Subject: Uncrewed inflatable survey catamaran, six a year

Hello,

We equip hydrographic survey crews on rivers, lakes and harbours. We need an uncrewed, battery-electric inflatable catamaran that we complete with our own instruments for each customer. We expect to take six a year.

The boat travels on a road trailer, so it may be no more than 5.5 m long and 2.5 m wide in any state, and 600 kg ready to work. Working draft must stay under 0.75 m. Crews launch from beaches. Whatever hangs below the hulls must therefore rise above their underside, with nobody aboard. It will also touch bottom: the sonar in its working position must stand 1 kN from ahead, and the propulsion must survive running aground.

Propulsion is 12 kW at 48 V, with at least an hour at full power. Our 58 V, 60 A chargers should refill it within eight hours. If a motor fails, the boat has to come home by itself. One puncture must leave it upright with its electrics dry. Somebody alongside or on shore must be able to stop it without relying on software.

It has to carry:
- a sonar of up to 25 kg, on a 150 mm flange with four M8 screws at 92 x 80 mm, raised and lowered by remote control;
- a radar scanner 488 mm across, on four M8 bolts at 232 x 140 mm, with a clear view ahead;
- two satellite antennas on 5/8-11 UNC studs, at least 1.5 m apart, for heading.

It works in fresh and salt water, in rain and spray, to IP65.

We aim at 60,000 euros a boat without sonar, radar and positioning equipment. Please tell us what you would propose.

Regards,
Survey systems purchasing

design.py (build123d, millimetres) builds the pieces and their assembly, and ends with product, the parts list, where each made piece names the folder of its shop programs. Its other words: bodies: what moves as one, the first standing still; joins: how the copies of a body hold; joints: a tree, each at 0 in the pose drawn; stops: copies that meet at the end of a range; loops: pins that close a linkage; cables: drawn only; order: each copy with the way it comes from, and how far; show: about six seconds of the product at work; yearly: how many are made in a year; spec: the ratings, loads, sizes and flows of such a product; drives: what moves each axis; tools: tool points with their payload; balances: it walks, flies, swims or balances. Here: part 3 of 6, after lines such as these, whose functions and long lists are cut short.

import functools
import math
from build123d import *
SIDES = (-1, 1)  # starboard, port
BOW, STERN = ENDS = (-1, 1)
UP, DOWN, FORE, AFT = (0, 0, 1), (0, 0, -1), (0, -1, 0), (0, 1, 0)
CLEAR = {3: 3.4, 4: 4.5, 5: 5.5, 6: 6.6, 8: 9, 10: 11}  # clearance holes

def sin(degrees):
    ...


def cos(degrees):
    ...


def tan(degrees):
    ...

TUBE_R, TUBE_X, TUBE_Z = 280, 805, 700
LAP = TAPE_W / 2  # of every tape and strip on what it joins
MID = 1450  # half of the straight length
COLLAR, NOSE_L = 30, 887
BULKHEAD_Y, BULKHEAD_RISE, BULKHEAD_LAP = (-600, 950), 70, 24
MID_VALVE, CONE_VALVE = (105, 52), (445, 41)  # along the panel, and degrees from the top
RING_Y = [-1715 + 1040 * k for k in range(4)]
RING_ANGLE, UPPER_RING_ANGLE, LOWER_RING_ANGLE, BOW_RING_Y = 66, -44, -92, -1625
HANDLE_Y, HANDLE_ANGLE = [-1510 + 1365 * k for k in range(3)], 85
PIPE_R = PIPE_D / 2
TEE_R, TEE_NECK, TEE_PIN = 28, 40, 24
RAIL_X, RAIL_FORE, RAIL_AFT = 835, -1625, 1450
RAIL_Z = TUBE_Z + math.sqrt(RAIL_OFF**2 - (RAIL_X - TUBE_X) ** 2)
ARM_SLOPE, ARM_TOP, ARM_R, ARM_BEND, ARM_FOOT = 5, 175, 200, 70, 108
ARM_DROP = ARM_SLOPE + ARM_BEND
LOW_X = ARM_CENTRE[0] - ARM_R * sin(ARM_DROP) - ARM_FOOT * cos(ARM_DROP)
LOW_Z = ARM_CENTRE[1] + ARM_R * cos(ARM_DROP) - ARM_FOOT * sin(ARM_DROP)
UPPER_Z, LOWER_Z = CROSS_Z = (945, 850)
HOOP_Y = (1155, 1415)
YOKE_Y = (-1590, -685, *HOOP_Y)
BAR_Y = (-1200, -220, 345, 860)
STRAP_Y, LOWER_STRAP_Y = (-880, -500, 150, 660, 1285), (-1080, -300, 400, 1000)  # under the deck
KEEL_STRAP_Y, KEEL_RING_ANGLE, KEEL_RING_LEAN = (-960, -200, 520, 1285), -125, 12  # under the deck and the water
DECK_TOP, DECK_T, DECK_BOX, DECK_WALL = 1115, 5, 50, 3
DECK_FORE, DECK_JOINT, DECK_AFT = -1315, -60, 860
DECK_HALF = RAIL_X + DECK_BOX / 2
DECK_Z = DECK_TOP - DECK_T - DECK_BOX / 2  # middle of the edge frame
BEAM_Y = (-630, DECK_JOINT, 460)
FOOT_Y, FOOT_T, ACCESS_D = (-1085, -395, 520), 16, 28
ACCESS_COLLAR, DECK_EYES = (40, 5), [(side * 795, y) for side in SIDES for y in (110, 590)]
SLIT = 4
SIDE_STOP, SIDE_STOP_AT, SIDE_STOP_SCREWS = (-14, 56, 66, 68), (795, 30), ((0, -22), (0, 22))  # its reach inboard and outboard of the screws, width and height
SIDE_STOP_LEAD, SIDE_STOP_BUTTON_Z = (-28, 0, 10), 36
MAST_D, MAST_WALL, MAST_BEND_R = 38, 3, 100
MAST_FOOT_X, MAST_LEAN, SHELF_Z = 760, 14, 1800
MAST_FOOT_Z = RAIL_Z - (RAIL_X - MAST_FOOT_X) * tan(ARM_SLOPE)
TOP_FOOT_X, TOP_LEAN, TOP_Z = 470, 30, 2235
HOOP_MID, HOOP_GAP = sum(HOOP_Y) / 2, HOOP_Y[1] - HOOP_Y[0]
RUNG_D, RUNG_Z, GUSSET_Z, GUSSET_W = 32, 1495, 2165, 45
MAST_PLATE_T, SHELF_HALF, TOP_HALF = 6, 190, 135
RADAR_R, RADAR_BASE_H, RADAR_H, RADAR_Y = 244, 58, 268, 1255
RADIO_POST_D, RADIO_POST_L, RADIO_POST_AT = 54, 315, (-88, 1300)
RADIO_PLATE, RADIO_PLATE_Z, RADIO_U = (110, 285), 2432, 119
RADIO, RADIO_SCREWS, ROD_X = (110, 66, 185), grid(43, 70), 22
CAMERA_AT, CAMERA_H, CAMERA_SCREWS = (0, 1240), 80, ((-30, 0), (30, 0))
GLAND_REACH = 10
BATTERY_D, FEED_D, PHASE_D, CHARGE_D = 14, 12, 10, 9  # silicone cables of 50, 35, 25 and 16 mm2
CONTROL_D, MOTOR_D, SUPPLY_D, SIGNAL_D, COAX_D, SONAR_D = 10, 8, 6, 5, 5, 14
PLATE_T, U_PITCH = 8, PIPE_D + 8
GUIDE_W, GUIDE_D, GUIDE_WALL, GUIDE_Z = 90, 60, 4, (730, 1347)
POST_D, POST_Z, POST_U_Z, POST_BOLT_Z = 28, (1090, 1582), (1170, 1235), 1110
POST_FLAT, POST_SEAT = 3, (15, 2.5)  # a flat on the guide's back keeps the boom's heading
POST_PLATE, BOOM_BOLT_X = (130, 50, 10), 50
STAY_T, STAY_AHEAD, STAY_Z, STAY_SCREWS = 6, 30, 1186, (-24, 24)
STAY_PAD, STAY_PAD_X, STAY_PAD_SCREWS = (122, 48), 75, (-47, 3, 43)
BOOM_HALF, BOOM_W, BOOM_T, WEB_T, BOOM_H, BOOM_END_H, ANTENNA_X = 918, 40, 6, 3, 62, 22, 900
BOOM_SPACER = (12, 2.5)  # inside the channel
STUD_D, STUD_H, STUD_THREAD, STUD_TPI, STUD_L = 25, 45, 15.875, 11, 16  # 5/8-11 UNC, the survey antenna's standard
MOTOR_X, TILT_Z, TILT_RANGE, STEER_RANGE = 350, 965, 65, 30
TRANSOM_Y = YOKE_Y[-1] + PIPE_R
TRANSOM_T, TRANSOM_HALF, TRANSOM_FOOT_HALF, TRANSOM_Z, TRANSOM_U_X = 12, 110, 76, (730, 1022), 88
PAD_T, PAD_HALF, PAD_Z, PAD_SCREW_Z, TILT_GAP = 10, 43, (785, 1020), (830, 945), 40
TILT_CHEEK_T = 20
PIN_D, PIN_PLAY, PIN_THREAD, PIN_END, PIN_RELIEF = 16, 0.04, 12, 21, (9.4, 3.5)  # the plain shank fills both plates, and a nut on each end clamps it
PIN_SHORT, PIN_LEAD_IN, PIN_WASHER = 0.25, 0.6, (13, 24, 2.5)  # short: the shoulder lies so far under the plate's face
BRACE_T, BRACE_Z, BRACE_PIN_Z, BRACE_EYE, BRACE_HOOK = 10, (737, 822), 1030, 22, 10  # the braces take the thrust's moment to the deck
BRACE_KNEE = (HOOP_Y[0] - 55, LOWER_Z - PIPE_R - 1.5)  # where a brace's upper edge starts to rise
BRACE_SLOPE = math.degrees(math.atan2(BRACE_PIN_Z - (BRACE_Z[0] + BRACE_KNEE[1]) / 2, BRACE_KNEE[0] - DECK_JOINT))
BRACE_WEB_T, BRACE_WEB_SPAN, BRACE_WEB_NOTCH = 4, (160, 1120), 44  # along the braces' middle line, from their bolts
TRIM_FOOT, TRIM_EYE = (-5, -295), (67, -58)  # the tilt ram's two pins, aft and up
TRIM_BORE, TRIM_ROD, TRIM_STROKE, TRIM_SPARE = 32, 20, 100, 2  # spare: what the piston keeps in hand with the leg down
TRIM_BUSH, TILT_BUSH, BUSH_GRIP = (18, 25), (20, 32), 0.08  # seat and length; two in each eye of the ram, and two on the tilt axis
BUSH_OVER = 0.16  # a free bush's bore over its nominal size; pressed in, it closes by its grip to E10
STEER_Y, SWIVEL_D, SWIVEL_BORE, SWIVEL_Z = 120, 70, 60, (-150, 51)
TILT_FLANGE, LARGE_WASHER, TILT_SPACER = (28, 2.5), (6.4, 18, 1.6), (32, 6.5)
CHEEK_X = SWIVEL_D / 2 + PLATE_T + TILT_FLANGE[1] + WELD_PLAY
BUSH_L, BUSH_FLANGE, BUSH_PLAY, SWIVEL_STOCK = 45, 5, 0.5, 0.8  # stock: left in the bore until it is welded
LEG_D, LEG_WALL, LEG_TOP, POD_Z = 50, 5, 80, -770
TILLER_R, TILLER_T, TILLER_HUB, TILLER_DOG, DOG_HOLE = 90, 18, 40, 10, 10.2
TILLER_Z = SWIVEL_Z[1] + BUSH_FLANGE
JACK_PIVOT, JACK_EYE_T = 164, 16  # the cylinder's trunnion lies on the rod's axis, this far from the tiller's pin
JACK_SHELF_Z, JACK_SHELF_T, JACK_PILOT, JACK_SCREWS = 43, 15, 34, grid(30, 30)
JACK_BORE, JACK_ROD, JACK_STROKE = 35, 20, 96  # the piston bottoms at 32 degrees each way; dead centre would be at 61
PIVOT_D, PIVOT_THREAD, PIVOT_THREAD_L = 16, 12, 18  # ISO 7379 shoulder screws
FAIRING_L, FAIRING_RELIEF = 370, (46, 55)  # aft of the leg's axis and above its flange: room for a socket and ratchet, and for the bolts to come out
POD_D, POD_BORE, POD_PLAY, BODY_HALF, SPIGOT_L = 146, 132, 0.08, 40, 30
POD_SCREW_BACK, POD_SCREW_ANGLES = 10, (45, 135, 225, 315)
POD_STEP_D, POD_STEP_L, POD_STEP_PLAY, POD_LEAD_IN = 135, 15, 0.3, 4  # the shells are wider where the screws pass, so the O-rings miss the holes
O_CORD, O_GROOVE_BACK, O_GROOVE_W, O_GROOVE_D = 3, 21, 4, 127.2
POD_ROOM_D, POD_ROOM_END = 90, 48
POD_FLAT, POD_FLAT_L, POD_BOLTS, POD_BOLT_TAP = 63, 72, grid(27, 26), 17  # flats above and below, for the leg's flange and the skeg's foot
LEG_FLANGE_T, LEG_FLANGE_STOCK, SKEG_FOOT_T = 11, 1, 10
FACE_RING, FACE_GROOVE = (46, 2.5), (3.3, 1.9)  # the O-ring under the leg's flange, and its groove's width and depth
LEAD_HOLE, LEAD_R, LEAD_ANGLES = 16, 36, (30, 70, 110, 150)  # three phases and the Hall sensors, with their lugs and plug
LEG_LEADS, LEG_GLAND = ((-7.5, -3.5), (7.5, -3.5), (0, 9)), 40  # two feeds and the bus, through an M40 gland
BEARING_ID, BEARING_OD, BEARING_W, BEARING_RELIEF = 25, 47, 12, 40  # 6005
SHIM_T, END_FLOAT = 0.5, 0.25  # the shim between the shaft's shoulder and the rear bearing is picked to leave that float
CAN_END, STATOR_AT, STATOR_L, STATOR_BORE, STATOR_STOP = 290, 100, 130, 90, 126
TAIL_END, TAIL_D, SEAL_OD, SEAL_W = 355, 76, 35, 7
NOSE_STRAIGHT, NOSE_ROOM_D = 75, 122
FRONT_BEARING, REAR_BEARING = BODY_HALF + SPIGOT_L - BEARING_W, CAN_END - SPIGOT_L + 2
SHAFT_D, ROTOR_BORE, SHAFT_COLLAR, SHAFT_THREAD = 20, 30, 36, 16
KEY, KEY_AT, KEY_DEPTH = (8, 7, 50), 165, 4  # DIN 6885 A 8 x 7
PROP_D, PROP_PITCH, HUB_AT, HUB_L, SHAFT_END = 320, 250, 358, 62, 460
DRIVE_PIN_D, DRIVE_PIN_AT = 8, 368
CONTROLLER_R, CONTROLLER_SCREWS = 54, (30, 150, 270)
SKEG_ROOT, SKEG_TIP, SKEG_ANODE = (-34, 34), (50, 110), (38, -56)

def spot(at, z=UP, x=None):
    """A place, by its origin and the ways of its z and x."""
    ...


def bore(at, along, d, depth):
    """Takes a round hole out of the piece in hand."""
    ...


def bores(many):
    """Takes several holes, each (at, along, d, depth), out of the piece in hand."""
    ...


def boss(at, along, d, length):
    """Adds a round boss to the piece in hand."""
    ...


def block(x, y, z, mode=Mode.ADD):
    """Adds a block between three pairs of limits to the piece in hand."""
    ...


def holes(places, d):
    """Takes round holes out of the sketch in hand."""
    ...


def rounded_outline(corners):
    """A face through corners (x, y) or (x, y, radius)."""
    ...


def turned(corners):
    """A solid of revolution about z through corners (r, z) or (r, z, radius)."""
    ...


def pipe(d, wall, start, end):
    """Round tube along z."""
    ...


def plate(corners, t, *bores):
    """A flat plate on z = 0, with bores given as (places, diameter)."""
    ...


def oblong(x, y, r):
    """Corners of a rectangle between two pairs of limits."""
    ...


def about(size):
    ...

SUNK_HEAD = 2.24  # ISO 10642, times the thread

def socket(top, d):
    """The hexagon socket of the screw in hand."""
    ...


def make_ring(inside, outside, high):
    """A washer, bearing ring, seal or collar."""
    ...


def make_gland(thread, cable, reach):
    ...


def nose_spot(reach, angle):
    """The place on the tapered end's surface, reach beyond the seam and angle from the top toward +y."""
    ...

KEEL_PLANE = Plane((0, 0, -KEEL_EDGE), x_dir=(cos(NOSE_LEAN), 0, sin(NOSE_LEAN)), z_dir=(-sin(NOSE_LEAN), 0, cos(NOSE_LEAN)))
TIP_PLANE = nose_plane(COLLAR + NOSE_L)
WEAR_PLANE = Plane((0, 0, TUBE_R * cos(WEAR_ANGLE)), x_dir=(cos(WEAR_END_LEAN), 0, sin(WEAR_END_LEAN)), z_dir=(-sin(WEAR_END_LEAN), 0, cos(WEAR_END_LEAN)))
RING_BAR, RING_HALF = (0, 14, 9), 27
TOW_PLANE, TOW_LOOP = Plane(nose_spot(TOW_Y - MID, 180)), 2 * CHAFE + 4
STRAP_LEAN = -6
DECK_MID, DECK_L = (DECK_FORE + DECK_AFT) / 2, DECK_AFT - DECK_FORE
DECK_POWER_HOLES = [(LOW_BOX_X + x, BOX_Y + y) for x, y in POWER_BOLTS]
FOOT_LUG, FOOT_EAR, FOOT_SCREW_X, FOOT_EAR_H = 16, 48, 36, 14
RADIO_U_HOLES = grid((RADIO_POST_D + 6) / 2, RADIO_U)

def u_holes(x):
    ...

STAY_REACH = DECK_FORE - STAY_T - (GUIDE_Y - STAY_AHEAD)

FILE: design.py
def make_stay():
    """From its screws on the guide, x aft, to the pad on the deck's edge."""
    low = DECK_Z - STAY_Z
    corners = [(-18, -38, 8), (20, -38, 8), (40, -32, 20), (STAY_REACH, low - 18), (STAY_REACH, low + 18), (60, 8, 30), (20, 38, 8), (-18, 38, 8)]
    return plate(corners, STAY_T, ([(0, z) for z in STAY_SCREWS], CLEAR[6]))


def make_stay_pad():
    return plate(oblong(about(STAY_PAD[0]), about(STAY_PAD[1]), 5), STAY_T, ([(x, 0) for x in STAY_PAD_SCREWS], CLEAR[6]))


POST_FLAT_TOP = GUIDE_Z[1] + 5


def make_post():
    """Solid stainless bar, to bear a hand on the boom's tip."""
    with BuildPart() as part:
        boss((0, 0, POST_Z[0]), UP, POST_D, POST_Z[1] - POST_Z[0])
        block(about(POST_D), (POST_D / 2 - POST_FLAT, POST_D), (POST_Z[0], POST_FLAT_TOP), Mode.SUBTRACT)
        bore((0, -POST_D / 2, POST_BOLT_Z), AFT, *POST_SEAT)
        bore((0, -POST_D / 2, POST_BOLT_Z), AFT, CLEAR[8], POST_D)
    return part.part


def make_post_plate():
    w, d, t = POST_PLATE
    return plate(oblong(about(w), about(d), 6), t, ([(side * BOOM_BOLT_X, 0) for side in SIDES], CLEAR[6]))


BOOM_FLAT, BOOM_END_R = POST_PLATE[0] / 2, 10


def boom_depth(x):
    return BOOM_H - (BOOM_H - BOOM_END_H) * max(abs(x) - BOOM_FLAT, 0) / (BOOM_HALF - BOOM_FLAT)


BOOM_HOLES = [([(x, 0) for x in (-ANTENNA_X, 0, ANTENNA_X)], CLEAR[8]), ([(side * BOOM_BOLT_X, 0) for side in SIDES], CLEAR[6])]


def make_boom():
    """The flat top of the boom."""
    return plate(oblong(about(2 * BOOM_HALF), about(BOOM_W), 1), BOOM_T, *BOOM_HOLES)


def make_boom_web():
    """One of its two tapered sides; y is up from the top's underside."""
    lower = [(x, BOOM_T - boom_depth(x), *([BOOM_END_R] if abs(x) == BOOM_HALF else [])) for x in (BOOM_HALF, BOOM_FLAT, -BOOM_FLAT, -BOOM_HALF)]
    return plate([(-BOOM_HALF, 0), (BOOM_HALF, 0), *lower], WEB_T)


def make_boom_spacer():
    return pipe(*BOOM_SPACER, 0, BOOM_H - BOOM_T)


def make_boom_tie(x):
    """A cable tie round the boom and the antenna's lead, at that distance from the middle."""
    w, deep = BOOM_W / 2, boom_depth(x - 2.5)
    with BuildPart() as part:
        with BuildSketch(Plane.YZ):
            add(rounded_outline([(-w - 1.2, -deep - 1.2, 1), (w + 1.2, -deep - 1.2, 1), (w + 1.2, 1, 2), (-w + 8, 9.5, 4), (-w - 1.2, 4, 2)]))
            add(rounded_outline([(-w, -deep), (w, -deep), (w, 0), (-w + 8, 8.2, 3), (-w, 3.2)]), mode=Mode.SUBTRACT)
        extrude(amount=2.5, both=True)
    return part.part


STUD_RELIEF, STUD_TAP = 4, 18
STUD_OUTSIDE = [(STUD_D / 2 - 0.5, 0), (STUD_D / 2, 0.5), (STUD_D / 2, STUD_H - 0.5), (STUD_D / 2 - 0.5, STUD_H), (6.4, STUD_H), (6.4, STUD_H + STUD_RELIEF),
                (STUD_THREAD / 2, STUD_H + STUD_RELIEF), (STUD_THREAD / 2, STUD_H + STUD_L - 1.5), (STUD_THREAD / 2 - 1.5, STUD_H + STUD_L)]


def make_antenna_stud():
    return turned([(0, STUD_TAP), (4, STUD_TAP), (4, 0), *STUD_OUTSIDE, (0, STUD_H + STUD_L)])


ANTENNA_SOCKET = [(0, 19), (STUD_THREAD / 2, 19), (STUD_THREAD / 2, 0)]


def make_survey_antenna():
    with BuildPart() as part:
        add(turned([*ANTENNA_SOCKET, (18, 0), (24, 8), (78, 30), (84, 34, 2), (84, 46, 3), (0, 64)]))
        boss((0, 48, 24), (0, 0.5, -0.87), 12, 16)
    return part.part


def make_pilot_antenna_base():
    with BuildPart() as part:
        add(turned([*ANTENNA_SOCKET, (17, 0), (22, 12), (56, 32), (62, 46), (0, 46)]))
        boss((-40, 20, 30), DOWN, 14, 34)
    return part.part


def make_pilot_antenna_dome():
    return turned([(0, 46), (64, 46), (67, 62, 8), (52, 82, 24), (0, 88)])


# ---------------------------------------------------------------- Outboards

PAD_HOLES = [(0, z) for z in PAD_SCREW_Z]
PLATE_FACE = -TILT_GAP - PAD_T


def tilted(point, angle):
    return (point[0] * cos(angle) - point[1] * sin(angle), point[0] * sin(angle) + point[1] * cos(angle))


def make_transom_plate():
    """Narrow at its foot, to pass the lower rail."""
    low, high = TRANSOM_Z
    side = [(TRANSOM_FOOT_HALF, low, 8), (TRANSOM_FOOT_HALF, low + 42, 20), (TRANSOM_HALF, low + 74, 12), (TRANSOM_HALF, high - 32, 12), (TRANSOM_FOOT_HALF, high, 12)]
    return plate(side + [(-x, z, r) for x, z, r in side[::-1]], TRANSOM_T, (u_holes(TRANSOM_U_X), CLEAR[8]), (PAD_HOLES, 6))


def make_thrust_pad():
    return plate(oblong(about(2 * PAD_HALF), PAD_Z, 6), PAD_T, (PAD_HOLES, CLEAR[6]))


def make_thrust_brace():
    """x aft. From the transom plate's foot, hooked over the third yoke's lower tube, up to a lug under the deck."""
    low, high = BRACE_Z
    y, tip = HOOP_Y[0], DECK_JOINT - BRACE_EYE
    (knee, under), top, back = BRACE_KNEE, LOWER_Z + PIPE_R, y + PIPE_R + 2
    hook = [(y + 115, high, 20), (y + 85, top + 34, 12), (y - BRACE_HOOK, top + 34, 8), (y - BRACE_HOOK, top), (back, top, 14), (back, under, 14)]
    eye = [(knee, under, 100), (tip, BRACE_PIN_Z + 24, 18), (tip, BRACE_PIN_Z - 26, 18), (knee, low, 200)]
    return plate([(TRANSOM_Y, low), (TRANSOM_Y, high), *hook, *eye], BRACE_T, ([(DECK_JOINT, BRACE_PIN_Z)], CLEAR[10]))


def make_brace_web():
    """y aft. It joins a pair of braces into an H girder, so that they can't bow sideways. A socket reaches the power box's bolts through its notches."""
    (fore, aft), r, notches = BRACE_WEB_SPAN, BRACE_WEB_NOTCH / 2, []
    for x, y in DECK_POWER_HOLES[::2]:
        floor, along = x + MOTOR_X - r, (y - DECK_JOINT) / cos(BRACE_SLOPE)
        notches += [(CHEEK_X, along - r), (floor, along - r, 18), (floor, along + r, 18), (CHEEK_X, along + r)]
    return plate([(-CHEEK_X, fore), (CHEEK_X, fore), *notches, (CHEEK_X, aft), (-CHEEK_X, aft)], BRACE_WEB_T)


def make_deck_lug():
    high = DECK_Z - DECK_BOX / 2 - BRACE_PIN_Z
    return plate([(-BRACE_EYE, high), (-BRACE_EYE, -BRACE_EYE, 18), (BRACE_EYE, -BRACE_EYE, 18), (BRACE_EYE, high)], PLATE_T, ([(0, 0)], CLEAR[10]))


CHEEK_EDGE, CHEEK_TOE = 30, 26


def make_tilt_cheek():
    """x aft. It reaches below the transom plate to the tilt ram's foot."""
    foot, (x, z) = BRACE_Z[0] - TILT_Z, TRIM_FOOT
    corners = [(PLATE_FACE, foot), (x - CHEEK_TOE, z - CHEEK_TOE, 20), (x + CHEEK_TOE, z - CHEEK_TOE, 20), (CHEEK_EDGE, foot, 60), (CHEEK_EDGE, 20, 24), (PLATE_FACE, 50)]
    return plate(corners, TILT_CHEEK_T, ([(0, 0), TRIM_FOOT], PIN_D))


SHELF_UNDER = JACK_SHELF_Z - JACK_SHELF_T


def make_swivel_plate():
    """x aft. Its front edge bears on the pad, and its horn meets the pad when fully raised."""
    horn = [tilted((-TILT_GAP, high), -TILT_RANGE) for high in (52, 20)]
    corners = [(-TILT_GAP, -175, 4), (STEER_Y - 62, -175, 20), (STEER_Y - 22, -140, 20), (STEER_Y + 14, -140, 10), (STEER_Y + 14, SHELF_UNDER),
               (44, SHELF_UNDER), (38, 54, 4), *horn, (-26, 24, 20), (-TILT_GAP, -12, 20)]
    return plate(corners, PLATE_T, ([(0, 0)], TILT_BUSH[0]), ([TRIM_EYE], PIN_D))


def make_tilt_spacer():
    """Reamed in line with both plates once the bracket is welded."""
    return pipe(TILT_SPACER[0], (TILT_SPACER[0] - TILT_BUSH[0]) / 2, *about(SWIVEL_D))


def make_tilt_bush():
    """Its flange, above z = 0, runs against the cheek."""
    (seat, length), (across, high), r = TILT_BUSH, TILT_FLANGE, (PIN_D + BUSH_OVER) / 2
    out = (seat + BUSH_GRIP) / 2
    return turned([(r, -length), (out - 0.5, -length), (out, 1 - length), (out, 0), (across / 2, 0), (across / 2, high), (r + 0.5, high), (r, high - 0.5)])


def make_ram_bush():
    return make_ring(PIN_D + BUSH_OVER, TRIM_BUSH[0] + BUSH_GRIP, TRIM_BUSH[1])


def pin_end(grip):
    """Corners of one half of a pivot pin, from its tip to its shank."""
    r, core, shoulder = (PIN_D - PIN_PLAY) / 2, PIN_RELIEF[0] / 2, grip / 2 - PIN_SHORT
    tip, run_out = grip / 2 + PIN_END, shoulder + PIN_RELIEF[1]
    return [(core, tip), (PIN_THREAD / 2, tip - 1.3), (PIN_THREAD / 2, run_out), (core, run_out), (core, shoulder), (r - PIN_LEAD_IN, shoulder), (r, shoulder - PIN_LEAD_IN)]


def make_pivot_pin(grip):
    """About its middle."""
    half = [(0, grip / 2 + PIN_END), *pin_end(grip)]
    return turned(half + [(r, -z) for r, z in half[::-1]])


SWIVEL_LEAD, BUSH_SEAT_L = 1.2, BUSH_L + 3


def make_swivel_tube():
    """The seats of the bushes are bored to size once the bracket is welded."""
    (low, high), seat, raw = SWIVEL_Z, SWIVEL_BORE / 2, (SWIVEL_BORE - SWIVEL_STOCK) / 2
    mouth = [(raw + SWIVEL_LEAD, 0), (seat, raw + SWIVEL_LEAD - seat), (seat, BUSH_SEAT_L), (raw, BUSH_SEAT_L)]
    return turned([(SWIVEL_D / 2, low), (SWIVEL_D / 2, high), *((r, high - deep) for r, deep in mouth), *((r, low + deep) for r, deep in mouth[::-1])])


BUSH_FIT = 0.1  # the tiller and the collar keep the bushes in
BUSH_OUTSIDE = [(SWIVEL_D / 2 - 1, -BUSH_FLANGE), (SWIVEL_D / 2 - 1, 0), ((SWIVEL_BORE + BUSH_FIT) / 2, 0), ((SWIVEL_BORE + BUSH_FIT) / 2, BUSH_L - 2), (SWIVEL_BORE / 2 - 0.7, BUSH_L)]
BUSH_INSIDE = [((LEG_D + BUSH_PLAY) / 2 + 0.8, -BUSH_FLANGE), ((LEG_D + BUSH_PLAY) / 2, 0.8 - BUSH_FLANGE), ((LEG_D + BUSH_PLAY) / 2, BUSH_L - 0.8), ((LEG_D + BUSH_PLAY) / 2 + 0.8, BUSH_L)]


def make_swivel_bush():
    return turned(BUSH_OUTSIDE + BUSH_INSIDE[::-1])


JACK_AT = (JACK_PIVOT, TILLER_R)
JACK_HOLES = [(JACK_PIVOT + x, TILLER_R + y) for x, y in JACK_SCREWS]


def make_jack_shelf():
    """About the leg's axis."""
    x, y = JACK_AT
    corners = [(-48, -48, 20), (56, -48, 40), (x + 48, y - 58, 20), (x + 48, y + 48, 16), (x - 52, y + 48, 20), (-48, 40, 30)]
    return plate(corners, JACK_SHELF_T, ([(0, 0)], SWIVEL_D + 0.4), ([JACK_AT], JACK_PILOT + 0.4), (JACK_HOLES, CLEAR[8]))


TRIM_SPAN = Vector(TRIM_EYE) - Vector(TRIM_FOOT)
TRIM_L, TRIM_FLOOR, TRIM_PISTON, TRIM_MOTOR, TRIM_SOCKET = TRIM_SPAN.length, 50, 24, (64, 160), 14


def make_trim_ram():
    """Foot, barrel and pump, along z from the lower pin; the pump's motor points forward."""
    half, (motor_d, motor_l) = CHEEK_X - 1, TRIM_MOTOR
    with BuildPart() as part:
        with BuildSketch(Plane.YZ):
            add(rounded_outline(oblong((-36, 26), (-32, 44), 16)))
        extrude(amount=half, both=True)
        boss((0, 0, 0), UP, TRIM_BORE + 14, TRIM_L - 44)
        with Locations(spot((0, 0, 0), FORE)):
            add(turned([(0, 30), (motor_d / 2 - 1, 30), (motor_d / 2 - 1, motor_l, 10), (0, motor_l)]))
        boss((0, -motor_l, 0), FORE, 18, TRIM_SOCKET)
        bore((-half, 0, 0), (1, 0, 0), TRIM_BUSH[0], 2 * half)
        bore((0, 0, TRIM_FLOOR), UP, TRIM_BORE + 0.1, TRIM_STROKE + TRIM_PISTON)
        bore((0, 0, TRIM_FLOOR), UP, TRIM_ROD + 0.1, TRIM_L)
    return part.part


def make_trim_rod():
    half, piston = SWIVEL_D / 2 - 1, TRIM_FLOOR + TRIM_SPARE
    with BuildPart() as part:
        boss((0, 0, piston), UP, TRIM_BORE, TRIM_PISTON)
        boss((0, 0, piston), UP, TRIM_ROD, TRIM_L - piston)
        boss((-half, 0, TRIM_L), (1, 0, 0), TRIM_BUSH[0] + 12, 2 * half)
        bore((-half, 0, TRIM_L), (1, 0, 0), TRIM_BUSH[0], 2 * half)
    return part.part


LEG_FOOT, POD_FOOT = POD_Z + POD_FLAT + LEG_FLANGE_T, oblong(about(POD_FLAT_L), about(POD_FLAT_L - 0.4), 6)


def make_leg_flange():
    """Welded under the leg, and faced afterwards."""
    return plate(POD_FOOT, LEG_FLANGE_T, ([(0, 0)], LEG_D - 2 * LEG_WALL), (POD_BOLTS, CLEAR[8]))


def make_leg():
    """The tiller's set screw goes through its wall and keys it; the cap's plug shuts that hole from inside."""
    with BuildPart() as part:
        add(pipe(LEG_D, LEG_WALL, LEG_FOOT, LEG_TOP))
        bore((0, 0, TILLER_Z + TILLER_T / 2), (1, 0, 0), DOG_HOLE, LEG_D)
    return part.part


TILLER_EAR, TILLER_SCREW_Y, TILLER_EAR_W = 58, -46, 16
TILLER_SIDE = [(TILLER_EAR_W, -TILLER_EAR, 4), (TILLER_EAR_W, -36, 6), (TILLER_HUB, -20, 22), (TILLER_HUB, 20, 30), (17, TILLER_R + 17, 16)]
TILLER_OUTLINE = TILLER_SIDE + [(-x, y, r) for x, y, r in TILLER_SIDE[::-1]]


def make_tiller():
    w = TILLER_EAR_W
    with BuildPart() as part:
        with BuildSketch():
            add(rounded_outline(TILLER_OUTLINE))
            Circle(LEG_D / 2, mode=Mode.SUBTRACT)
            with Locations((0, -TILLER_EAR)):
                Rectangle(SLIT, 2 * TILLER_EAR, mode=Mode.SUBTRACT)
            holes([(0, TILLER_R)], PIVOT_THREAD)
        extrude(amount=TILLER_T)
        bore((0, TILLER_SCREW_Y, TILLER_T / 2), (1, 0, 0), CLEAR[8], w)
        bore((0, TILLER_SCREW_Y, TILLER_T / 2), (-1, 0, 0), 8, w)
        bore((0, 0, TILLER_T / 2), (1, 0, 0), TILLER_DOG, TILLER_HUB)
    return part.part


CAP_SKIRT, CAP_TOP, CAP_R, CAP_PLUG_R = 32, 24, LEG_D / 2 - 0.25, LEG_D / 2 - LEG_WALL - 0.25
CAP_BORE, CAP_CORE, CAP_THREAD_L, CAP_CORE_L = 31, LEG_GLAND - 1.5, 14, 18
LEG_CAP_OUTSIDE = [(CAP_PLUG_R - 0.8, -CAP_SKIRT), (CAP_PLUG_R, 0.8 - CAP_SKIRT), (CAP_PLUG_R, 0), (CAP_R, 0), (CAP_R, CAP_TOP - 1), (CAP_R - 1, CAP_TOP)]
LEG_CAP_INSIDE = [(CAP_BORE / 2, -CAP_SKIRT), (CAP_BORE / 2, CAP_TOP - CAP_CORE_L), (CAP_CORE / 2, CAP_TOP - CAP_CORE_L), (CAP_CORE / 2, CAP_TOP - CAP_THREAD_L),
                  (LEG_GLAND / 2, CAP_TOP - CAP_THREAD_L), (LEG_GLAND / 2, CAP_TOP)]


def make_leg_cap():
    """Its plug is bonded in the leg, above and below the set screw's hole; tiller and bushes slide off over its head."""
    return turned(LEG_CAP_OUTSIDE + LEG_CAP_INSIDE[::-1])


def make_leg_gland():
    with BuildPart() as part:
        add(make_gland(LEG_GLAND, 0, GLAND_REACH))
        for at, d in zip(LEG_LEADS, (FEED_D, FEED_D, SIGNAL_D)):
            bore((*at, -GLAND_REACH), UP, d + 0.2, 2 * LEG_GLAND)
    return part.part


JACK_AXIS_Z = TILLER_Z + TILLER_T + JACK_EYE_T / 2
JACK_END, JACK_PISTON, JACK_BLOCK, JACK_PIN = 12, 14, 23, (16, 12)
JACK_L = 2 * JACK_END + JACK_STROKE + JACK_PISTON
JACK_FRONT, JACK_SEAT = JACK_PIVOT - JACK_L / 2, JACK_SHELF_Z - JACK_AXIS_Z
PUMP_AT, PUMP_D, PUMP_L = (JACK_PIVOT - 80, 66, 15), 70, 190
JACK_SOCKET = (PUMP_AT[0] + 24, PUMP_AT[1], PUMP_AT[2] + PUMP_D / 2 + 12)


def make_jack_foot():
    """The steering unit's trunnion bracket, about the tiller's pin; a pilot finds its place in the shelf."""
    x, (pin_d, pin_l) = JACK_PIVOT, JACK_PIN
    with BuildPart() as part:
        with BuildSketch(Plane((x, 0, JACK_SEAT))):
            RectangleRounded(84, 84, 8)
            holes(JACK_SCREWS, 8)
        extrude(amount=-JACK_BLOCK - JACK_SEAT)
        boss((x, 0, JACK_SEAT), DOWN, JACK_PILOT, 10)
        block((x - 18, x + 18), (-42, -29), (-JACK_BLOCK, JACK_BLOCK))
        block((x - 18, x + 18), (-42, 0), (JACK_BLOCK, JACK_BLOCK + pin_l))
        boss((x, 0, JACK_BLOCK), UP, 36, pin_l)
        bore((x, 0, -JACK_BLOCK - pin_l - 1), UP, pin_d + 0.1, 2 * (JACK_BLOCK + pin_l + 1))
    return part.part

def make_jack():
    """The steering cylinder with its own pump, along x from the tiller's pin. Its rod runs through both ends, so both sides take the same oil."""
    x, (pin_d, pin_l) = JACK_PIVOT, JACK_PIN
    with BuildPart() as part:
        boss((JACK_FRONT, 0, 0), (1, 0, 0), JACK_BORE + 9, JACK_L)
        block((x - 20, x + 20), about(2 * JACK_BLOCK + 2), about(2 * JACK_BLOCK - 0.4))
        boss((x, 0, -JACK_BLOCK - pin_l), UP, pin_d, 2 * (JACK_BLOCK + pin_l))
        for end in (JACK_FRONT + 2, JACK_FRONT + JACK_L - 22):
            block((end, end + 20), (0, PUMP_AT[1]), (-8, 14))
        with Locations(spot(PUMP_AT, (1, 0, 0))):
            add(turned([(0, 0), (PUMP_D / 2, 0, 6), (PUMP_D / 2, PUMP_L, 10), (0, PUMP_L)]))
        boss(JACK_SOCKET, DOWN, 18, 20)
        bore((JACK_FRONT, 0, 0), (1, 0, 0), JACK_ROD + 0.1, JACK_L)
        bore((JACK_FRONT + JACK_END, 0, 0), (1, 0, 0), JACK_BORE + 0.1, JACK_STROKE + JACK_PISTON)
    return part.part


def make_jack_rod():
    """Necked where it passes over the tiller."""
    neck = 42
    with BuildPart() as part:
        boss((0, 0, 0), (1, 0, 0), 14, neck)
        boss((neck, 0, 0), (1, 0, 0), JACK_ROD, JACK_FRONT + JACK_L + JACK_STROKE / 2 + 4 - neck)
        boss((JACK_PIVOT - JACK_PISTON / 2, 0, 0), (1, 0, 0), JACK_BORE, JACK_PISTON)
        boss((0, 0, 0.1 - JACK_EYE_T / 2), UP, 32, JACK_EYE_T - 0.2)
        bore((0, 0, -JACK_EYE_T), UP, PIVOT_D + 2, 2 * JACK_EYE_T)
    return part.part


def make_shoulder_screw():
    """Its shoulder stands on z = 0."""
    r, top = PIVOT_THREAD / 2, JACK_EYE_T + 11
    with BuildPart() as part:
        add(turned([(0, -PIVOT_THREAD_L), (r, -PIVOT_THREAD_L), (r, 0), (PIVOT_D / 2, 0), (PIVOT_D / 2, JACK_EYE_T), (12, JACK_EYE_T), (12, top, 1), (0, top)]))
        socket(top, 11.5)
    return part.part


def foil(chord_fore, chord_aft, half):
    """The leg's streamlined section about the leg's axis."""
    points = [(0, -chord_fore), (0.8 * half, -0.55 * chord_fore), (half, 4), (0.66 * half, 0.5 * chord_aft), (1.5, chord_aft)]
    side = Edge.make_spline([Vector(p) for p in points], [Vector(1, 0), Vector(-0.4, 1).normalized()])
    return Face(Wire([side, Edge.make_line(points[-1], (-1.5, chord_aft)), side.mirror(Plane.YZ)]))


def make_fairing():
    """Stands on the pod, whose axis is at z = 0, and is cut back over the flange's bolts. Three thin ribs centre it on the leg and set the bond line; its hollow floods."""
    with BuildPart() as part:
        extrude(Pos(0, 0, POD_D / 2 - 10) * foil(40, 110, 31), amount=FAIRING_L, dir=UP)
        bore((0, -200, 0), AFT, POD_D + 0.6, 400)
        with BuildSketch():
            Circle(LEG_D / 2 + 0.6)
            with PolarLocations(LEG_D / 2 + 1, 3, start_angle=90):
                Rectangle(2, 3, mode=Mode.SUBTRACT)
            Circle(LEG_D / 2 + 0.1)
        extrude(amount=2 * FAIRING_L, mode=Mode.SUBTRACT)
        block(about(POD_D), (-POD_D, FAIRING_RELIEF[0]), (0, POD_FLAT + LEG_FLANGE_T + FAIRING_RELIEF[1]), Mode.SUBTRACT)
        with BuildSketch():
            add(rounded_outline([(-21, 33, 3), (21, 33, 3), (0, 98, 3)]))
        extrude(amount=2 * FAIRING_L, mode=Mode.SUBTRACT)
    return part.part


# The pod's pieces are turned about z, which points aft; their y points down.
SPIGOT_R, POD_R = (POD_BORE - POD_PLAY) / 2, POD_D / 2
SEAT_R = BEARING_OD / 2 + 0.006  # H7: the outer rings slide in, so no force goes through the balls
BODY_END, STEP_R = BODY_HALF + SPIGOT_L, (POD_STEP_D - POD_STEP_PLAY) / 2
POD_JOINTS = (-BODY_HALF - POD_SCREW_BACK, BODY_HALF + POD_SCREW_BACK, CAN_END - POD_SCREW_BACK)
POD_SINK, POD_TAP = SUNK_HEAD * 5 + 0.6, 12


def o_groove(shoulder, way):
    return shoulder + way * O_GROOVE_BACK, shoulder + way * (O_GROOVE_BACK + O_GROOVE_W)


def spigot(shoulder, way):
    """Corners of a stepped spigot with its O-ring groove, from the shoulder out."""
    near, far = o_groove(shoulder, way)
    step, end = shoulder + way * POD_STEP_L, shoulder + way * SPIGOT_L
    return [(STEP_R, shoulder), (STEP_R, step - way), (SPIGOT_R, step + way), (SPIGOT_R, near), (O_GROOVE_D / 2, near), (O_GROOVE_D / 2, far), (SPIGOT_R, far),
            (SPIGOT_R, end - way * 2), (SPIGOT_R - 1, end)]


def shell_mouth(end, way):
    """Corners of a shell's bore from its end in: wide past the screw holes, then a lead-in to the sealing bore."""
    r = POD_STEP_D / 2
    return [(r + 0.5, end), (r, end + way), (r, end + way * POD_STEP_L), (POD_BORE / 2, end + way * (POD_STEP_L + POD_LEAD_IN))]


def radial(z):
    return [(Vector(POD_R * cos(a), POD_R * sin(a), z), Vector(-cos(a), -sin(a), 0)) for a in POD_SCREW_ANGLES]


def tap_spigot(z):
    for at, along in radial(z):
        bore(at, along, 5, POD_R - STEP_R + POD_TAP + 1)


def sink_shell(z):
    for at, along in radial(z):
        bore(at, along, CLEAR[5], 10)
        add(Solid.make_cone(POD_SINK / 2, 0, POD_SINK / 2, Plane(at, z_dir=along)), mode=Mode.SUBTRACT)


BODY_OUTSIDE = [*spigot(-BODY_HALF, -1)[::-1], (POD_R, -BODY_HALF), (POD_R, BODY_HALF), *spigot(BODY_HALF, 1)]
BODY_INSIDE = [(POD_ROOM_D / 2, -BODY_END), (POD_ROOM_D / 2, POD_ROOM_END), (BEARING_RELIEF / 2, POD_ROOM_END), (BEARING_RELIEF / 2, FRONT_BEARING),
               (SEAT_R, FRONT_BEARING), (SEAT_R, BODY_END - 0.6), (SEAT_R + 0.6, BODY_END)]
LEAD_HOLES = [(LEAD_R * cos(a), LEAD_R * sin(a)) for a in LEAD_ANGLES]
CONTROLLER_HOLES = [(CONTROLLER_R * cos(a), CONTROLLER_R * sin(a)) for a in CONTROLLER_SCREWS]


def make_pod_body():
    """Nothing is welded to it, so its spigots and bearing seat stay as turned."""
    with BuildPart() as part:
        add(turned(BODY_OUTSIDE + BODY_INSIDE[::-1]))
        for way in (-1, 1):
            block(about(POD_D), (way * POD_FLAT, way * POD_D), about(POD_FLAT_L), Mode.SUBTRACT)
            bores([((x, way * POD_FLAT, z), (0, -way, 0), 8, POD_BOLT_TAP + 2) for x, z in POD_BOLTS])
        with BuildSketch(Plane.XZ.offset(POD_FLAT)):
            Circle(FACE_RING[0] / 2 + FACE_GROOVE[0])
            Circle(FACE_RING[0] / 2, mode=Mode.SUBTRACT)
        extrude(amount=-FACE_GROOVE[1], mode=Mode.SUBTRACT)
        bore((0, -POD_R, 0), (0, 1, 0), LEG_D - 2 * LEG_WALL, POD_R)
        for x, y in LEAD_HOLES:
            bore((x, y, POD_ROOM_END), UP, LEAD_HOLE, BODY_END - POD_ROOM_END)
        for z in POD_JOINTS[:2]:
            tap_spigot(z)
        for x, y in CONTROLLER_HOLES:
            bore((x, y, -BODY_END), UP, 4, 9)
    return part.part


STATOR_END = STATOR_AT + STATOR_L
CAN_OUTSIDE = [(POD_R, BODY_HALF), (POD_R, CAN_END)]
CAN_INSIDE = [*shell_mouth(BODY_HALF, 1), (POD_BORE / 2, STATOR_END), (STATOR_STOP / 2, STATOR_END), (STATOR_STOP / 2, STATOR_END + 6),
              (POD_BORE / 2, STATOR_END + 6), *shell_mouth(CAN_END, -1)[::-1]]


def make_motor_can():
    with BuildPart() as part:
        add(turned(CAN_OUTSIDE + CAN_INSIDE[::-1]))
        for z in POD_JOINTS[1:]:
            sink_shell(z)
    return part.part


NOSE_TIP = -BODY_HALF - NOSE_STRAIGHT - POD_R
NOSE_OUTSIDE = [(0, NOSE_TIP), (POD_R, NOSE_TIP, POD_R - 5), (POD_R, -BODY_HALF)]
NOSE_INSIDE = [(0, NOSE_TIP + 24), (24, NOSE_TIP + 24), (NOSE_ROOM_D / 2, NOSE_TIP + 62), (NOSE_ROOM_D / 2, -BODY_END - 1), (POD_BORE / 2, -BODY_END - 1),
               *shell_mouth(-BODY_HALF, -1)[::-1]]


def make_pod_nose():
    with BuildPart() as part:
        add(turned(NOSE_OUTSIDE + NOSE_INSIDE[::-1]))
        sink_shell(POD_JOINTS[0])
    return part.part


TAIL_START, TAIL_SEAT, SEAL_AT = CAN_END - SPIGOT_L, REAR_BEARING + BEARING_W + END_FLOAT, TAIL_END - 2 * SEAL_W
TAIL_OUTSIDE = [*spigot(CAN_END, -1)[::-1], (POD_R, CAN_END), (POD_R, CAN_END + 16, 30), (TAIL_D / 2, TAIL_END)]
TAIL_INSIDE = [(SEAT_R + 0.6, TAIL_START), (SEAT_R, TAIL_START + 0.6), (SEAT_R, TAIL_SEAT), (BEARING_RELIEF / 2, TAIL_SEAT),
               (BEARING_RELIEF / 2, TAIL_SEAT + 6), (14, TAIL_SEAT + 6), (14, SEAL_AT), (SEAL_OD / 2, SEAL_AT), (SEAL_OD / 2, TAIL_END - 1), (SEAL_OD / 2 + 0.5, TAIL_END)]


def make_tail_cone():
    with BuildPart() as part:
        add(turned(TAIL_OUTSIDE + TAIL_INSIDE[::-1]))
        tap_spigot(POD_JOINTS[2])
    return part.part


def make_o_ring():
    """126 x 3, stretched into its groove; the shell squeezes it by a fifth."""
    with BuildPart() as part:
        Torus((O_GROOVE_D + O_CORD) / 2, O_CORD / 2)
    return part.part


def make_face_ring():
    """46 x 2.5; the flange squeezes it by a quarter."""
    inside, cord = FACE_RING
    with BuildPart() as part:
        Torus((inside + FACE_GROOVE[0]) / 2, cord / 2)
    return part.part


def make_skeg_foot():
    return plate(POD_FOOT, SKEG_FOOT_T, (POD_BOLTS, CLEAR[8]))


SKEG_TOP = POD_Z - POD_FLAT - SKEG_FOOT_T


def make_skeg():
    """x aft, from its foot down to the floor."""
    deep = TILT_Z + SKEG_TOP
    return plate([(SKEG_ROOT[0], 0), (SKEG_ROOT[1], 0), (SKEG_TIP[1], -deep, 10), (SKEG_TIP[0], -deep, 30)], PLATE_T, ([SKEG_ANODE], CLEAR[8]))


HUB_END, CENTRE_DEEP = HUB_AT + HUB_L, 4
JOURNAL_R = BEARING_ID / 2 + 0.005  # k6
SHAFT_OUTSIDE = [
    (JOURNAL_R - 0.8, FRONT_BEARING - 2), (JOURNAL_R, FRONT_BEARING - 0.5), (JOURNAL_R, BODY_END), (ROTOR_BORE / 2 - 0.5, BODY_END), (ROTOR_BORE / 2 - 0.02, BODY_END + 1),
    (ROTOR_BORE / 2 - 0.02, STATOR_END), (SHAFT_COLLAR / 2, STATOR_END), (SHAFT_COLLAR / 2, STATOR_END + 10), (ROTOR_BORE / 2, STATOR_END + 10), (ROTOR_BORE / 2, REAR_BEARING - SHIM_T),
    (JOURNAL_R, REAR_BEARING - SHIM_T), (JOURNAL_R, REAR_BEARING + BEARING_W + 0.5), (JOURNAL_R - 0.8, REAR_BEARING + BEARING_W + 2), (SHAFT_D / 2, REAR_BEARING + BEARING_W + 2),
    (SHAFT_D / 2, HUB_END - 9), (SHAFT_D / 2 - 1, HUB_END - 6), (6.5, HUB_END - 6), (6.5, HUB_END - 2), (SHAFT_THREAD / 2, HUB_END - 2), (SHAFT_THREAD / 2, SHAFT_END - 1.5), (SHAFT_THREAD / 2 - 1.5, SHAFT_END),
]


def make_prop_shaft():
    with BuildPart() as part:
        front, mouth = SHAFT_OUTSIDE[0][1], CENTRE_DEEP * tan(30)
        add(turned([(0, front + CENTRE_DEEP), (mouth, front), *SHAFT_OUTSIDE, (mouth, SHAFT_END), (0, SHAFT_END - CENTRE_DEEP)]))
        with BuildSketch(Plane((ROTOR_BORE / 2 - KEY_DEPTH, 0, KEY_AT), x_dir=UP, z_dir=(1, 0, 0))):
            SlotOverall(KEY[2], KEY[0])
        extrude(amount=KEY[1], mode=Mode.SUBTRACT)
        bore((-SHAFT_D, 0, DRIVE_PIN_AT), (1, 0, 0), DRIVE_PIN_D, 2 * SHAFT_D)
    return part.part


def make_key():
    with BuildPart() as part:
        with BuildSketch():
            SlotOverall(KEY[2], KEY[0])
        extrude(amount=KEY[1])
    return part.part


def make_stator():
    """The laminated stack with its potted end windings, and the ring that takes its leads."""
    out, wound, inner = POD_BORE / 2 - 0.04, 60, STATOR_BORE / 2
    return turned([(inner + 2, STATOR_AT - 12), (LEAD_R - 7, STATOR_AT - 12), (LEAD_R - 7, STATOR_AT - 20), (wound, STATOR_AT - 20, 4), (wound, STATOR_AT), (out, STATOR_AT), (out, STATOR_END), (wound, STATOR_END),
                   (wound, STATOR_END + 20, 4), (inner + 2, STATOR_END + 20, 4), (inner + 2, STATOR_END), (inner, STATOR_END), (inner, STATOR_AT), (inner + 2, STATOR_AT)])


def make_rotor():
    with BuildPart() as part:
        add(pipe(STATOR_BORE - 2, (STATOR_BORE - 2 - ROTOR_BORE) / 2, STATOR_AT, STATOR_END))
        block((0, ROTOR_BORE / 2 + KEY[1] - KEY_DEPTH + 0.3), about(KEY[0]), (STATOR_AT, STATOR_END), Mode.SUBTRACT)
    return part.part


FEED_WINDOW, FEED_WINDOW_Y, TERMINAL_H = 36, -10, 32


def make_controller():
    """A round inverter on its heat spreader, which lies on z = 0. The leads come through its windows to terminals that face the nose."""
    windows = [*((at, LEAD_HOLE) for at in LEAD_HOLES), ((0, FEED_WINDOW_Y), FEED_WINDOW)]
    with BuildPart() as part:
        with BuildSketch():
            Circle(NOSE_ROOM_D / 2 - 1.5)
            holes(CONTROLLER_HOLES, CLEAR[4])
        extrude(amount=5)
        boss((0, 0, 5), UP, 96, 14)
        with BuildSketch(Plane.XY.offset(19)):
            with PolarLocations(38, 4, start_angle=195, angular_range=200):
                Circle(8)
        extrude(amount=24)
        for at, d in windows:
            boss((*at, 19), UP, d + 4, TERMINAL_H - 16)
        for at, d in windows:
            bore((*at, 0), UP, d, TERMINAL_H)
    return part.part


def blade():
    """Lofted through flat sections, each (radius, chord, thickness, skew) and set at the pitch."""
    sections = []
    for r, chord, thick, skew in [(22, 48, 13, 0), (50, 68, 10, 2), (80, 88, 8, 7), (110, 92, 6, 15), (138, 70, 4, 26), (PROP_D / 2 - 4, 22, 2.5, 36)]:
        angle = math.degrees(math.atan(PROP_PITCH / (2 * math.pi * r)))
        chordwise = Vector(0, cos(angle), -sin(angle))
        sections.append(Wire.make_ellipse(chord / 2, thick / 2, Plane(Vector(r, 0, HUB_AT + HUB_L / 2 - 2) - chordwise * skew, x_dir=chordwise, z_dir=(1, 0, 0))))
    return Solid.make_loft(sections)


def make_propeller():
    with BuildPart() as part:
        add(turned([(0, HUB_AT), (TAIL_D / 2, HUB_AT), (TAIL_D / 2 - 2, HUB_AT + 36), (27, HUB_END), (0, HUB_END)]))
        with PolarLocations(0, 3, start_angle=30):
            add(blade())
        bore((0, 0, HUB_AT), UP, SHAFT_D + 0.1, HUB_L)
        block(about(42), about(DRIVE_PIN_D + 0.2), (HUB_AT, DRIVE_PIN_AT + DRIVE_PIN_D / 2), Mode.SUBTRACT)
    return part.part


def make_anode():
    return turned([(0, 22), (8, 22), (8, 0), (22, 0), (20, 22), (8, 42, 8), (0, 42)])


# ---------------------------------------------------------------- Where each copy stands

TO_PORT, TO_STARBOARD = (1, 0, 0), (-1, 0, 0)
AT = {}


def facing(y, x=0, z=0):
    """Stands a flat plate across the boat, its aft face at y."""
    return spot((x, y, z), FORE, TO_PORT)


def flanking(inner, t, y=0, z=0):
    """Stands a flat plate along the boat on each side, its inner face that far from the middle."""
    return [spot((x, y, z), TO_PORT, AFT) for x in (-inner - t, inner)]


def on(places, *local):
    """The same local places in each of several frames."""
    return [place * here for place in places for here in local]


def over(points, z=0, way=UP):
    return [spot((x, y, z), way) for x, y in points]


def behind(name, wall):
    """Where the nut of each copy stands, behind a wall that thick."""
    return on(AT[name], spot((0, 0, -wall), DOWN))


def on_tube(side, y, angle, lift=0):
    """A place on a tube's skin, angle from the top toward outboard; its y points up the tube's side."""
    toward = side * angle
    if abs(y) <= MID + COLLAR:
        out = Vector(sin(toward), 0, cos(toward))
        place = spot(Vector(side * TUBE_X, y, TUBE_Z) + out * TUBE_R, out, AFT if toward > 0 else FORE)
    else:
        end = 1 if y > 0 else -1
        place = TUBE_END[side, end] * nose_spot(abs(y) - MID, -end * toward)
    return place * Pos(0, 0, lift)


TUBE = [Pos(side * TUBE_X, 0, TUBE_Z) * Rot(0, 0, 90 * side) for side in SIDES]
TUBE_END = {(side, end): Pos(side * TUBE_X, end * MID, TUBE_Z) * Rot(0, 0, 90 * end) for side in SIDES for end in ENDS}
RINGS = [  # along the boat, round the tube, the ring's lean, and whether it points up or down the tube's side
    (BOW_RING_Y, UPPER_RING_ANGLE, 0, 1), (BOW_RING_Y, LOWER_RING_ANGLE, 6, 1), *((y, RING_ANGLE, 20, 1) for y in RING_Y),
    *((y, UPPER_RING_ANGLE, STRAP_LEAN, 1) for y in STRAP_Y), *((y, UPPER_RING_ANGLE, 0, -1) for y in LOWER_STRAP_Y),
    *((y, KEEL_RING_ANGLE, KEEL_RING_LEAN, 1) for y in KEEL_STRAP_Y),
]
AT["Tube skin"] = AT["Skin tape"] = AT["Keel strip"] = AT["Wear strip"] = TUBE
AT["Right valve gore"] = AT["Left gore"] = [TUBE_END[side, side] for side in SIDES]
AT["Left valve gore"] = AT["Right gore"] = [TUBE_END[side, -side] for side in SIDES]
AT["Gore tape"] = AT["Seam band"] = list(TUBE_END.values())
AT["Lap strip"] = on(TUBE_END.values(), Pos(), Pos(LAP, 0, 0) * Rot(180, 0, 0))
AT["Bulkhead"] = [spot((side * TUBE_X, y, TUBE_Z), (0, -end, 0), (end, 0, 0)) for side in SIDES for end, y in zip(ENDS, BULKHEAD_Y)]
AT["Nose chafer"] = on(TUBE_END.values(), KEEL_PLANE.location)
AT["Wear end"] = on(TUBE_END.values(), WEAR_PLANE.location)
AT["Tip cap"] = on(TUBE_END.values(), TIP_PLANE.location)
AT["Ring patch"] = [on_tube(side, y, angle) * Rot(0, 0, 90 - 90 * way) for side in SIDES for y, angle, _, way in RINGS]
AT["D-ring"] = [patch * Pos(RING_BAR) * Rot(lean, 0, 0) for patch, (_, _, lean, _) in zip(AT["Ring patch"], 2 * RINGS)]
AT["Carry handle"] = [on_tube(side, y, HANDLE_ANGLE) for side in SIDES for y in HANDLE_Y]
AT["Valve"] = [on_tube(side, y, angle) for side in SIDES for y, angle in
               ((-MID - CONE_VALVE[0], -CONE_VALVE[1]), (side * MID_VALVE[0], MID_VALVE[1]), (MID + CONE_VALVE[0], -CONE_VALVE[1]))]
AT["Tow patch"] = AT["Tow eye"] = on(TUBE_END.values(), TOW_PLANE.location)

RAILS = [(side * x, z) for x, z in ((RAIL_X, RAIL_Z), (LOW_X, LOW_Z)) for side in SIDES]


def tee(side, x, y, z, slope):
    """A tee on a rail; its spigot rises toward the middle by slope."""
    return spot((side * x, y, z), (side * sin(slope), 0, cos(slope)) if slope < 90 else (-side * sin(slope), 0, -cos(slope)), (-side * cos(slope), 0, sin(slope)))


AT["Rail"] = [spot((x, 0, z), AFT) for x, z in RAILS]
AT["Rail plug"] = [spot((x, y, z), way) for x, z in RAILS for y, way in ((RAIL_FORE, FORE), (RAIL_AFT, AFT))]
AT["Yoke arm"] = [Pos(0, y, 0) * Rot(0, 0, 90 - 90 * side) for y in YOKE_Y for side in SIDES]
AT["Upper cross tube"], AT["Lower cross tube"] = ([spot((0, y, z), TO_PORT, UP) for y in YOKE_Y] for z in CROSS_Z)
AT["Cross bar"] = [spot((0, y, RAIL_Z), TO_PORT, AFT) for y in BAR_Y]
AT["Yoke tee"] = [tee(side, x, y, z, slope) for y in YOKE_Y for side in SIDES for x, z, slope in ((RAIL_X, RAIL_Z, -ARM_SLOPE), (LOW_X, LOW_Z, 180 - ARM_DROP))]
AT["Bar tee"] = [tee(side, RAIL_X, y, RAIL_Z, 0) for y in BAR_Y for side in SIDES]
AT["Yoke screw"], AT["Bar screw"] = ([spot(at.position - (0, PIPE_R, 0), FORE) for at in on(AT[name], Pos(TEE_NECK + TEE_PIN, 0, 0))] for name in ("Yoke tee", "Bar tee"))
for name, stations in (("Rail strap", STRAP_Y), ("Lower strap", LOWER_STRAP_Y), ("Keel strap", KEEL_STRAP_Y)):
    AT[name] = [spot((side * TUBE_X, y, TUBE_Z), (0, -side, 0), (side, 0, 0)) for side in SIDES for y in stations]

AT["Deck side"] = [spot((side * RAIL_X, DECK_MID, DECK_Z), AFT, (side, 0, 0)) for side in SIDES]
AT["Deck front"] = [spot((0, DECK_FORE + DECK_BOX / 2, DECK_Z), TO_PORT, FORE)]
AT["Deck back"] = [spot((0, DECK_AFT - DECK_BOX / 2, DECK_Z), TO_PORT, AFT)]
AT["Deck beam"] = [spot((0, y, DECK_Z), TO_PORT, AFT) for y in BEAM_Y]
AT["Front plate"] = AT["Aft plate"] = [Pos(0, 0, DECK_TOP - DECK_T)]
AT["Access collar"] = [spot((side * DECK_HALF, y, DECK_Z), (side, 0, 0)) for side in SIDES for y in FOOT_Y]
AT["Deck eye"] = over(DECK_EYES, DECK_TOP)
AT["Deck eye nut"] = behind("Deck eye", DECK_T)
AT["Side stop"] = [spot((side * SIDE_STOP_AT[0], SIDE_STOP_AT[1], DECK_TOP), UP, (side, 0, 0)) for side in SIDES]
AT["Side stop button"] = on(AT["Side stop"], spot((SIDE_STOP[1], 0, SIDE_STOP_BUTTON_Z), (1, 0, 0)))
AT["Side stop screw"] = on(AT["Side stop"], *over(SIDE_STOP_SCREWS, -DECK_T, DOWN))
AT["Deck foot"] = [spot((side * RAIL_X, y - side * FOOT_T / 2, RAIL_Z), (0, side, 0), (-side, 0, 0)) for y in FOOT_Y for side in SIDES]
AT["Foot screw"] = on(AT["Deck foot"], spot((-FOOT_SCREW_X, FOOT_EAR_H, FOOT_T / 2), (0, 1, 0)))
AT["Deck screw"] = on(AT["Deck foot"], spot((DECK_BOX / 2 - DECK_WALL, DECK_Z - RAIL_Z, FOOT_T / 2), TO_STARBOARD))


def mast_lean(z):
    return MAST_LEAN if z < SHELF_Z else TOP_LEAN


def mast_leg(z, inboard=0, aft=0):
    """A point beside the axis of the mast's port aft leg."""
    x, foot = (MAST_FOOT_X, MAST_FOOT_Z) if z < SHELF_Z else (TOP_FOOT_X, SHELF_Z)
    return Vector(x - (z - foot) * tan(mast_lean(z)) - inboard / cos(mast_lean(z)), HOOP_Y[1] + aft, z)


SHELF_TOP, MAST_TOP = (z + MAST_D / 2 + MAST_PLATE_T for z in (SHELF_Z, TOP_Z))
RADAR = Pos(0, RADAR_Y, SHELF_TOP)
RADIO_BACK = spot((RADIO_POST_AT[0], RADIO_POST_AT[1] + RADIO_POST_D / 2 + MAST_PLATE_T, RADIO_PLATE_Z), AFT, TO_STARBOARD)
BRACKET = Pos(*CAMERA_AT, MAST_TOP)
AT["Lower hoop"] = AT["Upper hoop"] = [Pos(0, y, 0) for y in HOOP_Y]
AT["Rung"] = [spot((side * (MAST_FOOT_X - (RUNG_Z - MAST_FOOT_Z) * tan(MAST_LEAN)), HOOP_MID, RUNG_Z), AFT, (-side * sin(MAST_LEAN), 0, cos(MAST_LEAN))) for side in SIDES]
AT["Gusset"] = [spot((side * (TOP_FOOT_X - (GUSSET_Z - SHELF_Z) * tan(TOP_LEAN)), HOOP_MID, GUSSET_Z), (side * cos(TOP_LEAN), 0, sin(TOP_LEAN)), AFT) * Pos(0, 0, -MAST_PLATE_T / 2) for side in SIDES]
AT["Shelf"], AT["Top plate"] = ([Pos(0, 0, z - MAST_PLATE_T)] for z in (SHELF_TOP, MAST_TOP))
AT["Radio post"] = [Pos(*RADIO_POST_AT, MAST_TOP)]
AT["Post plug"] = [Pos(*RADIO_POST_AT, MAST_TOP + RADIO_POST_L)]
AT["Radio plate"] = [RADIO_BACK * Pos(0, 0, -MAST_PLATE_T)]
AT["Radio"] = [RADIO_BACK]
AT["Radio screw"] = on([RADIO_BACK], *over(RADIO_SCREWS, -MAST_PLATE_T, DOWN))
AT["Radio U-bolt"] = [spot((*RADIO_POST_AT, RADIO_PLATE_Z + way * RADIO_U), AFT, UP) for way in (-1, 1)]
AT["Radio nut"] = on([RADIO_BACK], *over(RADIO_U_HOLES))
AT["Rod antenna"] = on([RADIO_BACK], *(spot((side * ROD_X, RADIO[2] / 2 + 2, RADIO[1] - 20), (0, 1, 0)) for side in SIDES))
AT["Camera bracket"] = [BRACKET]
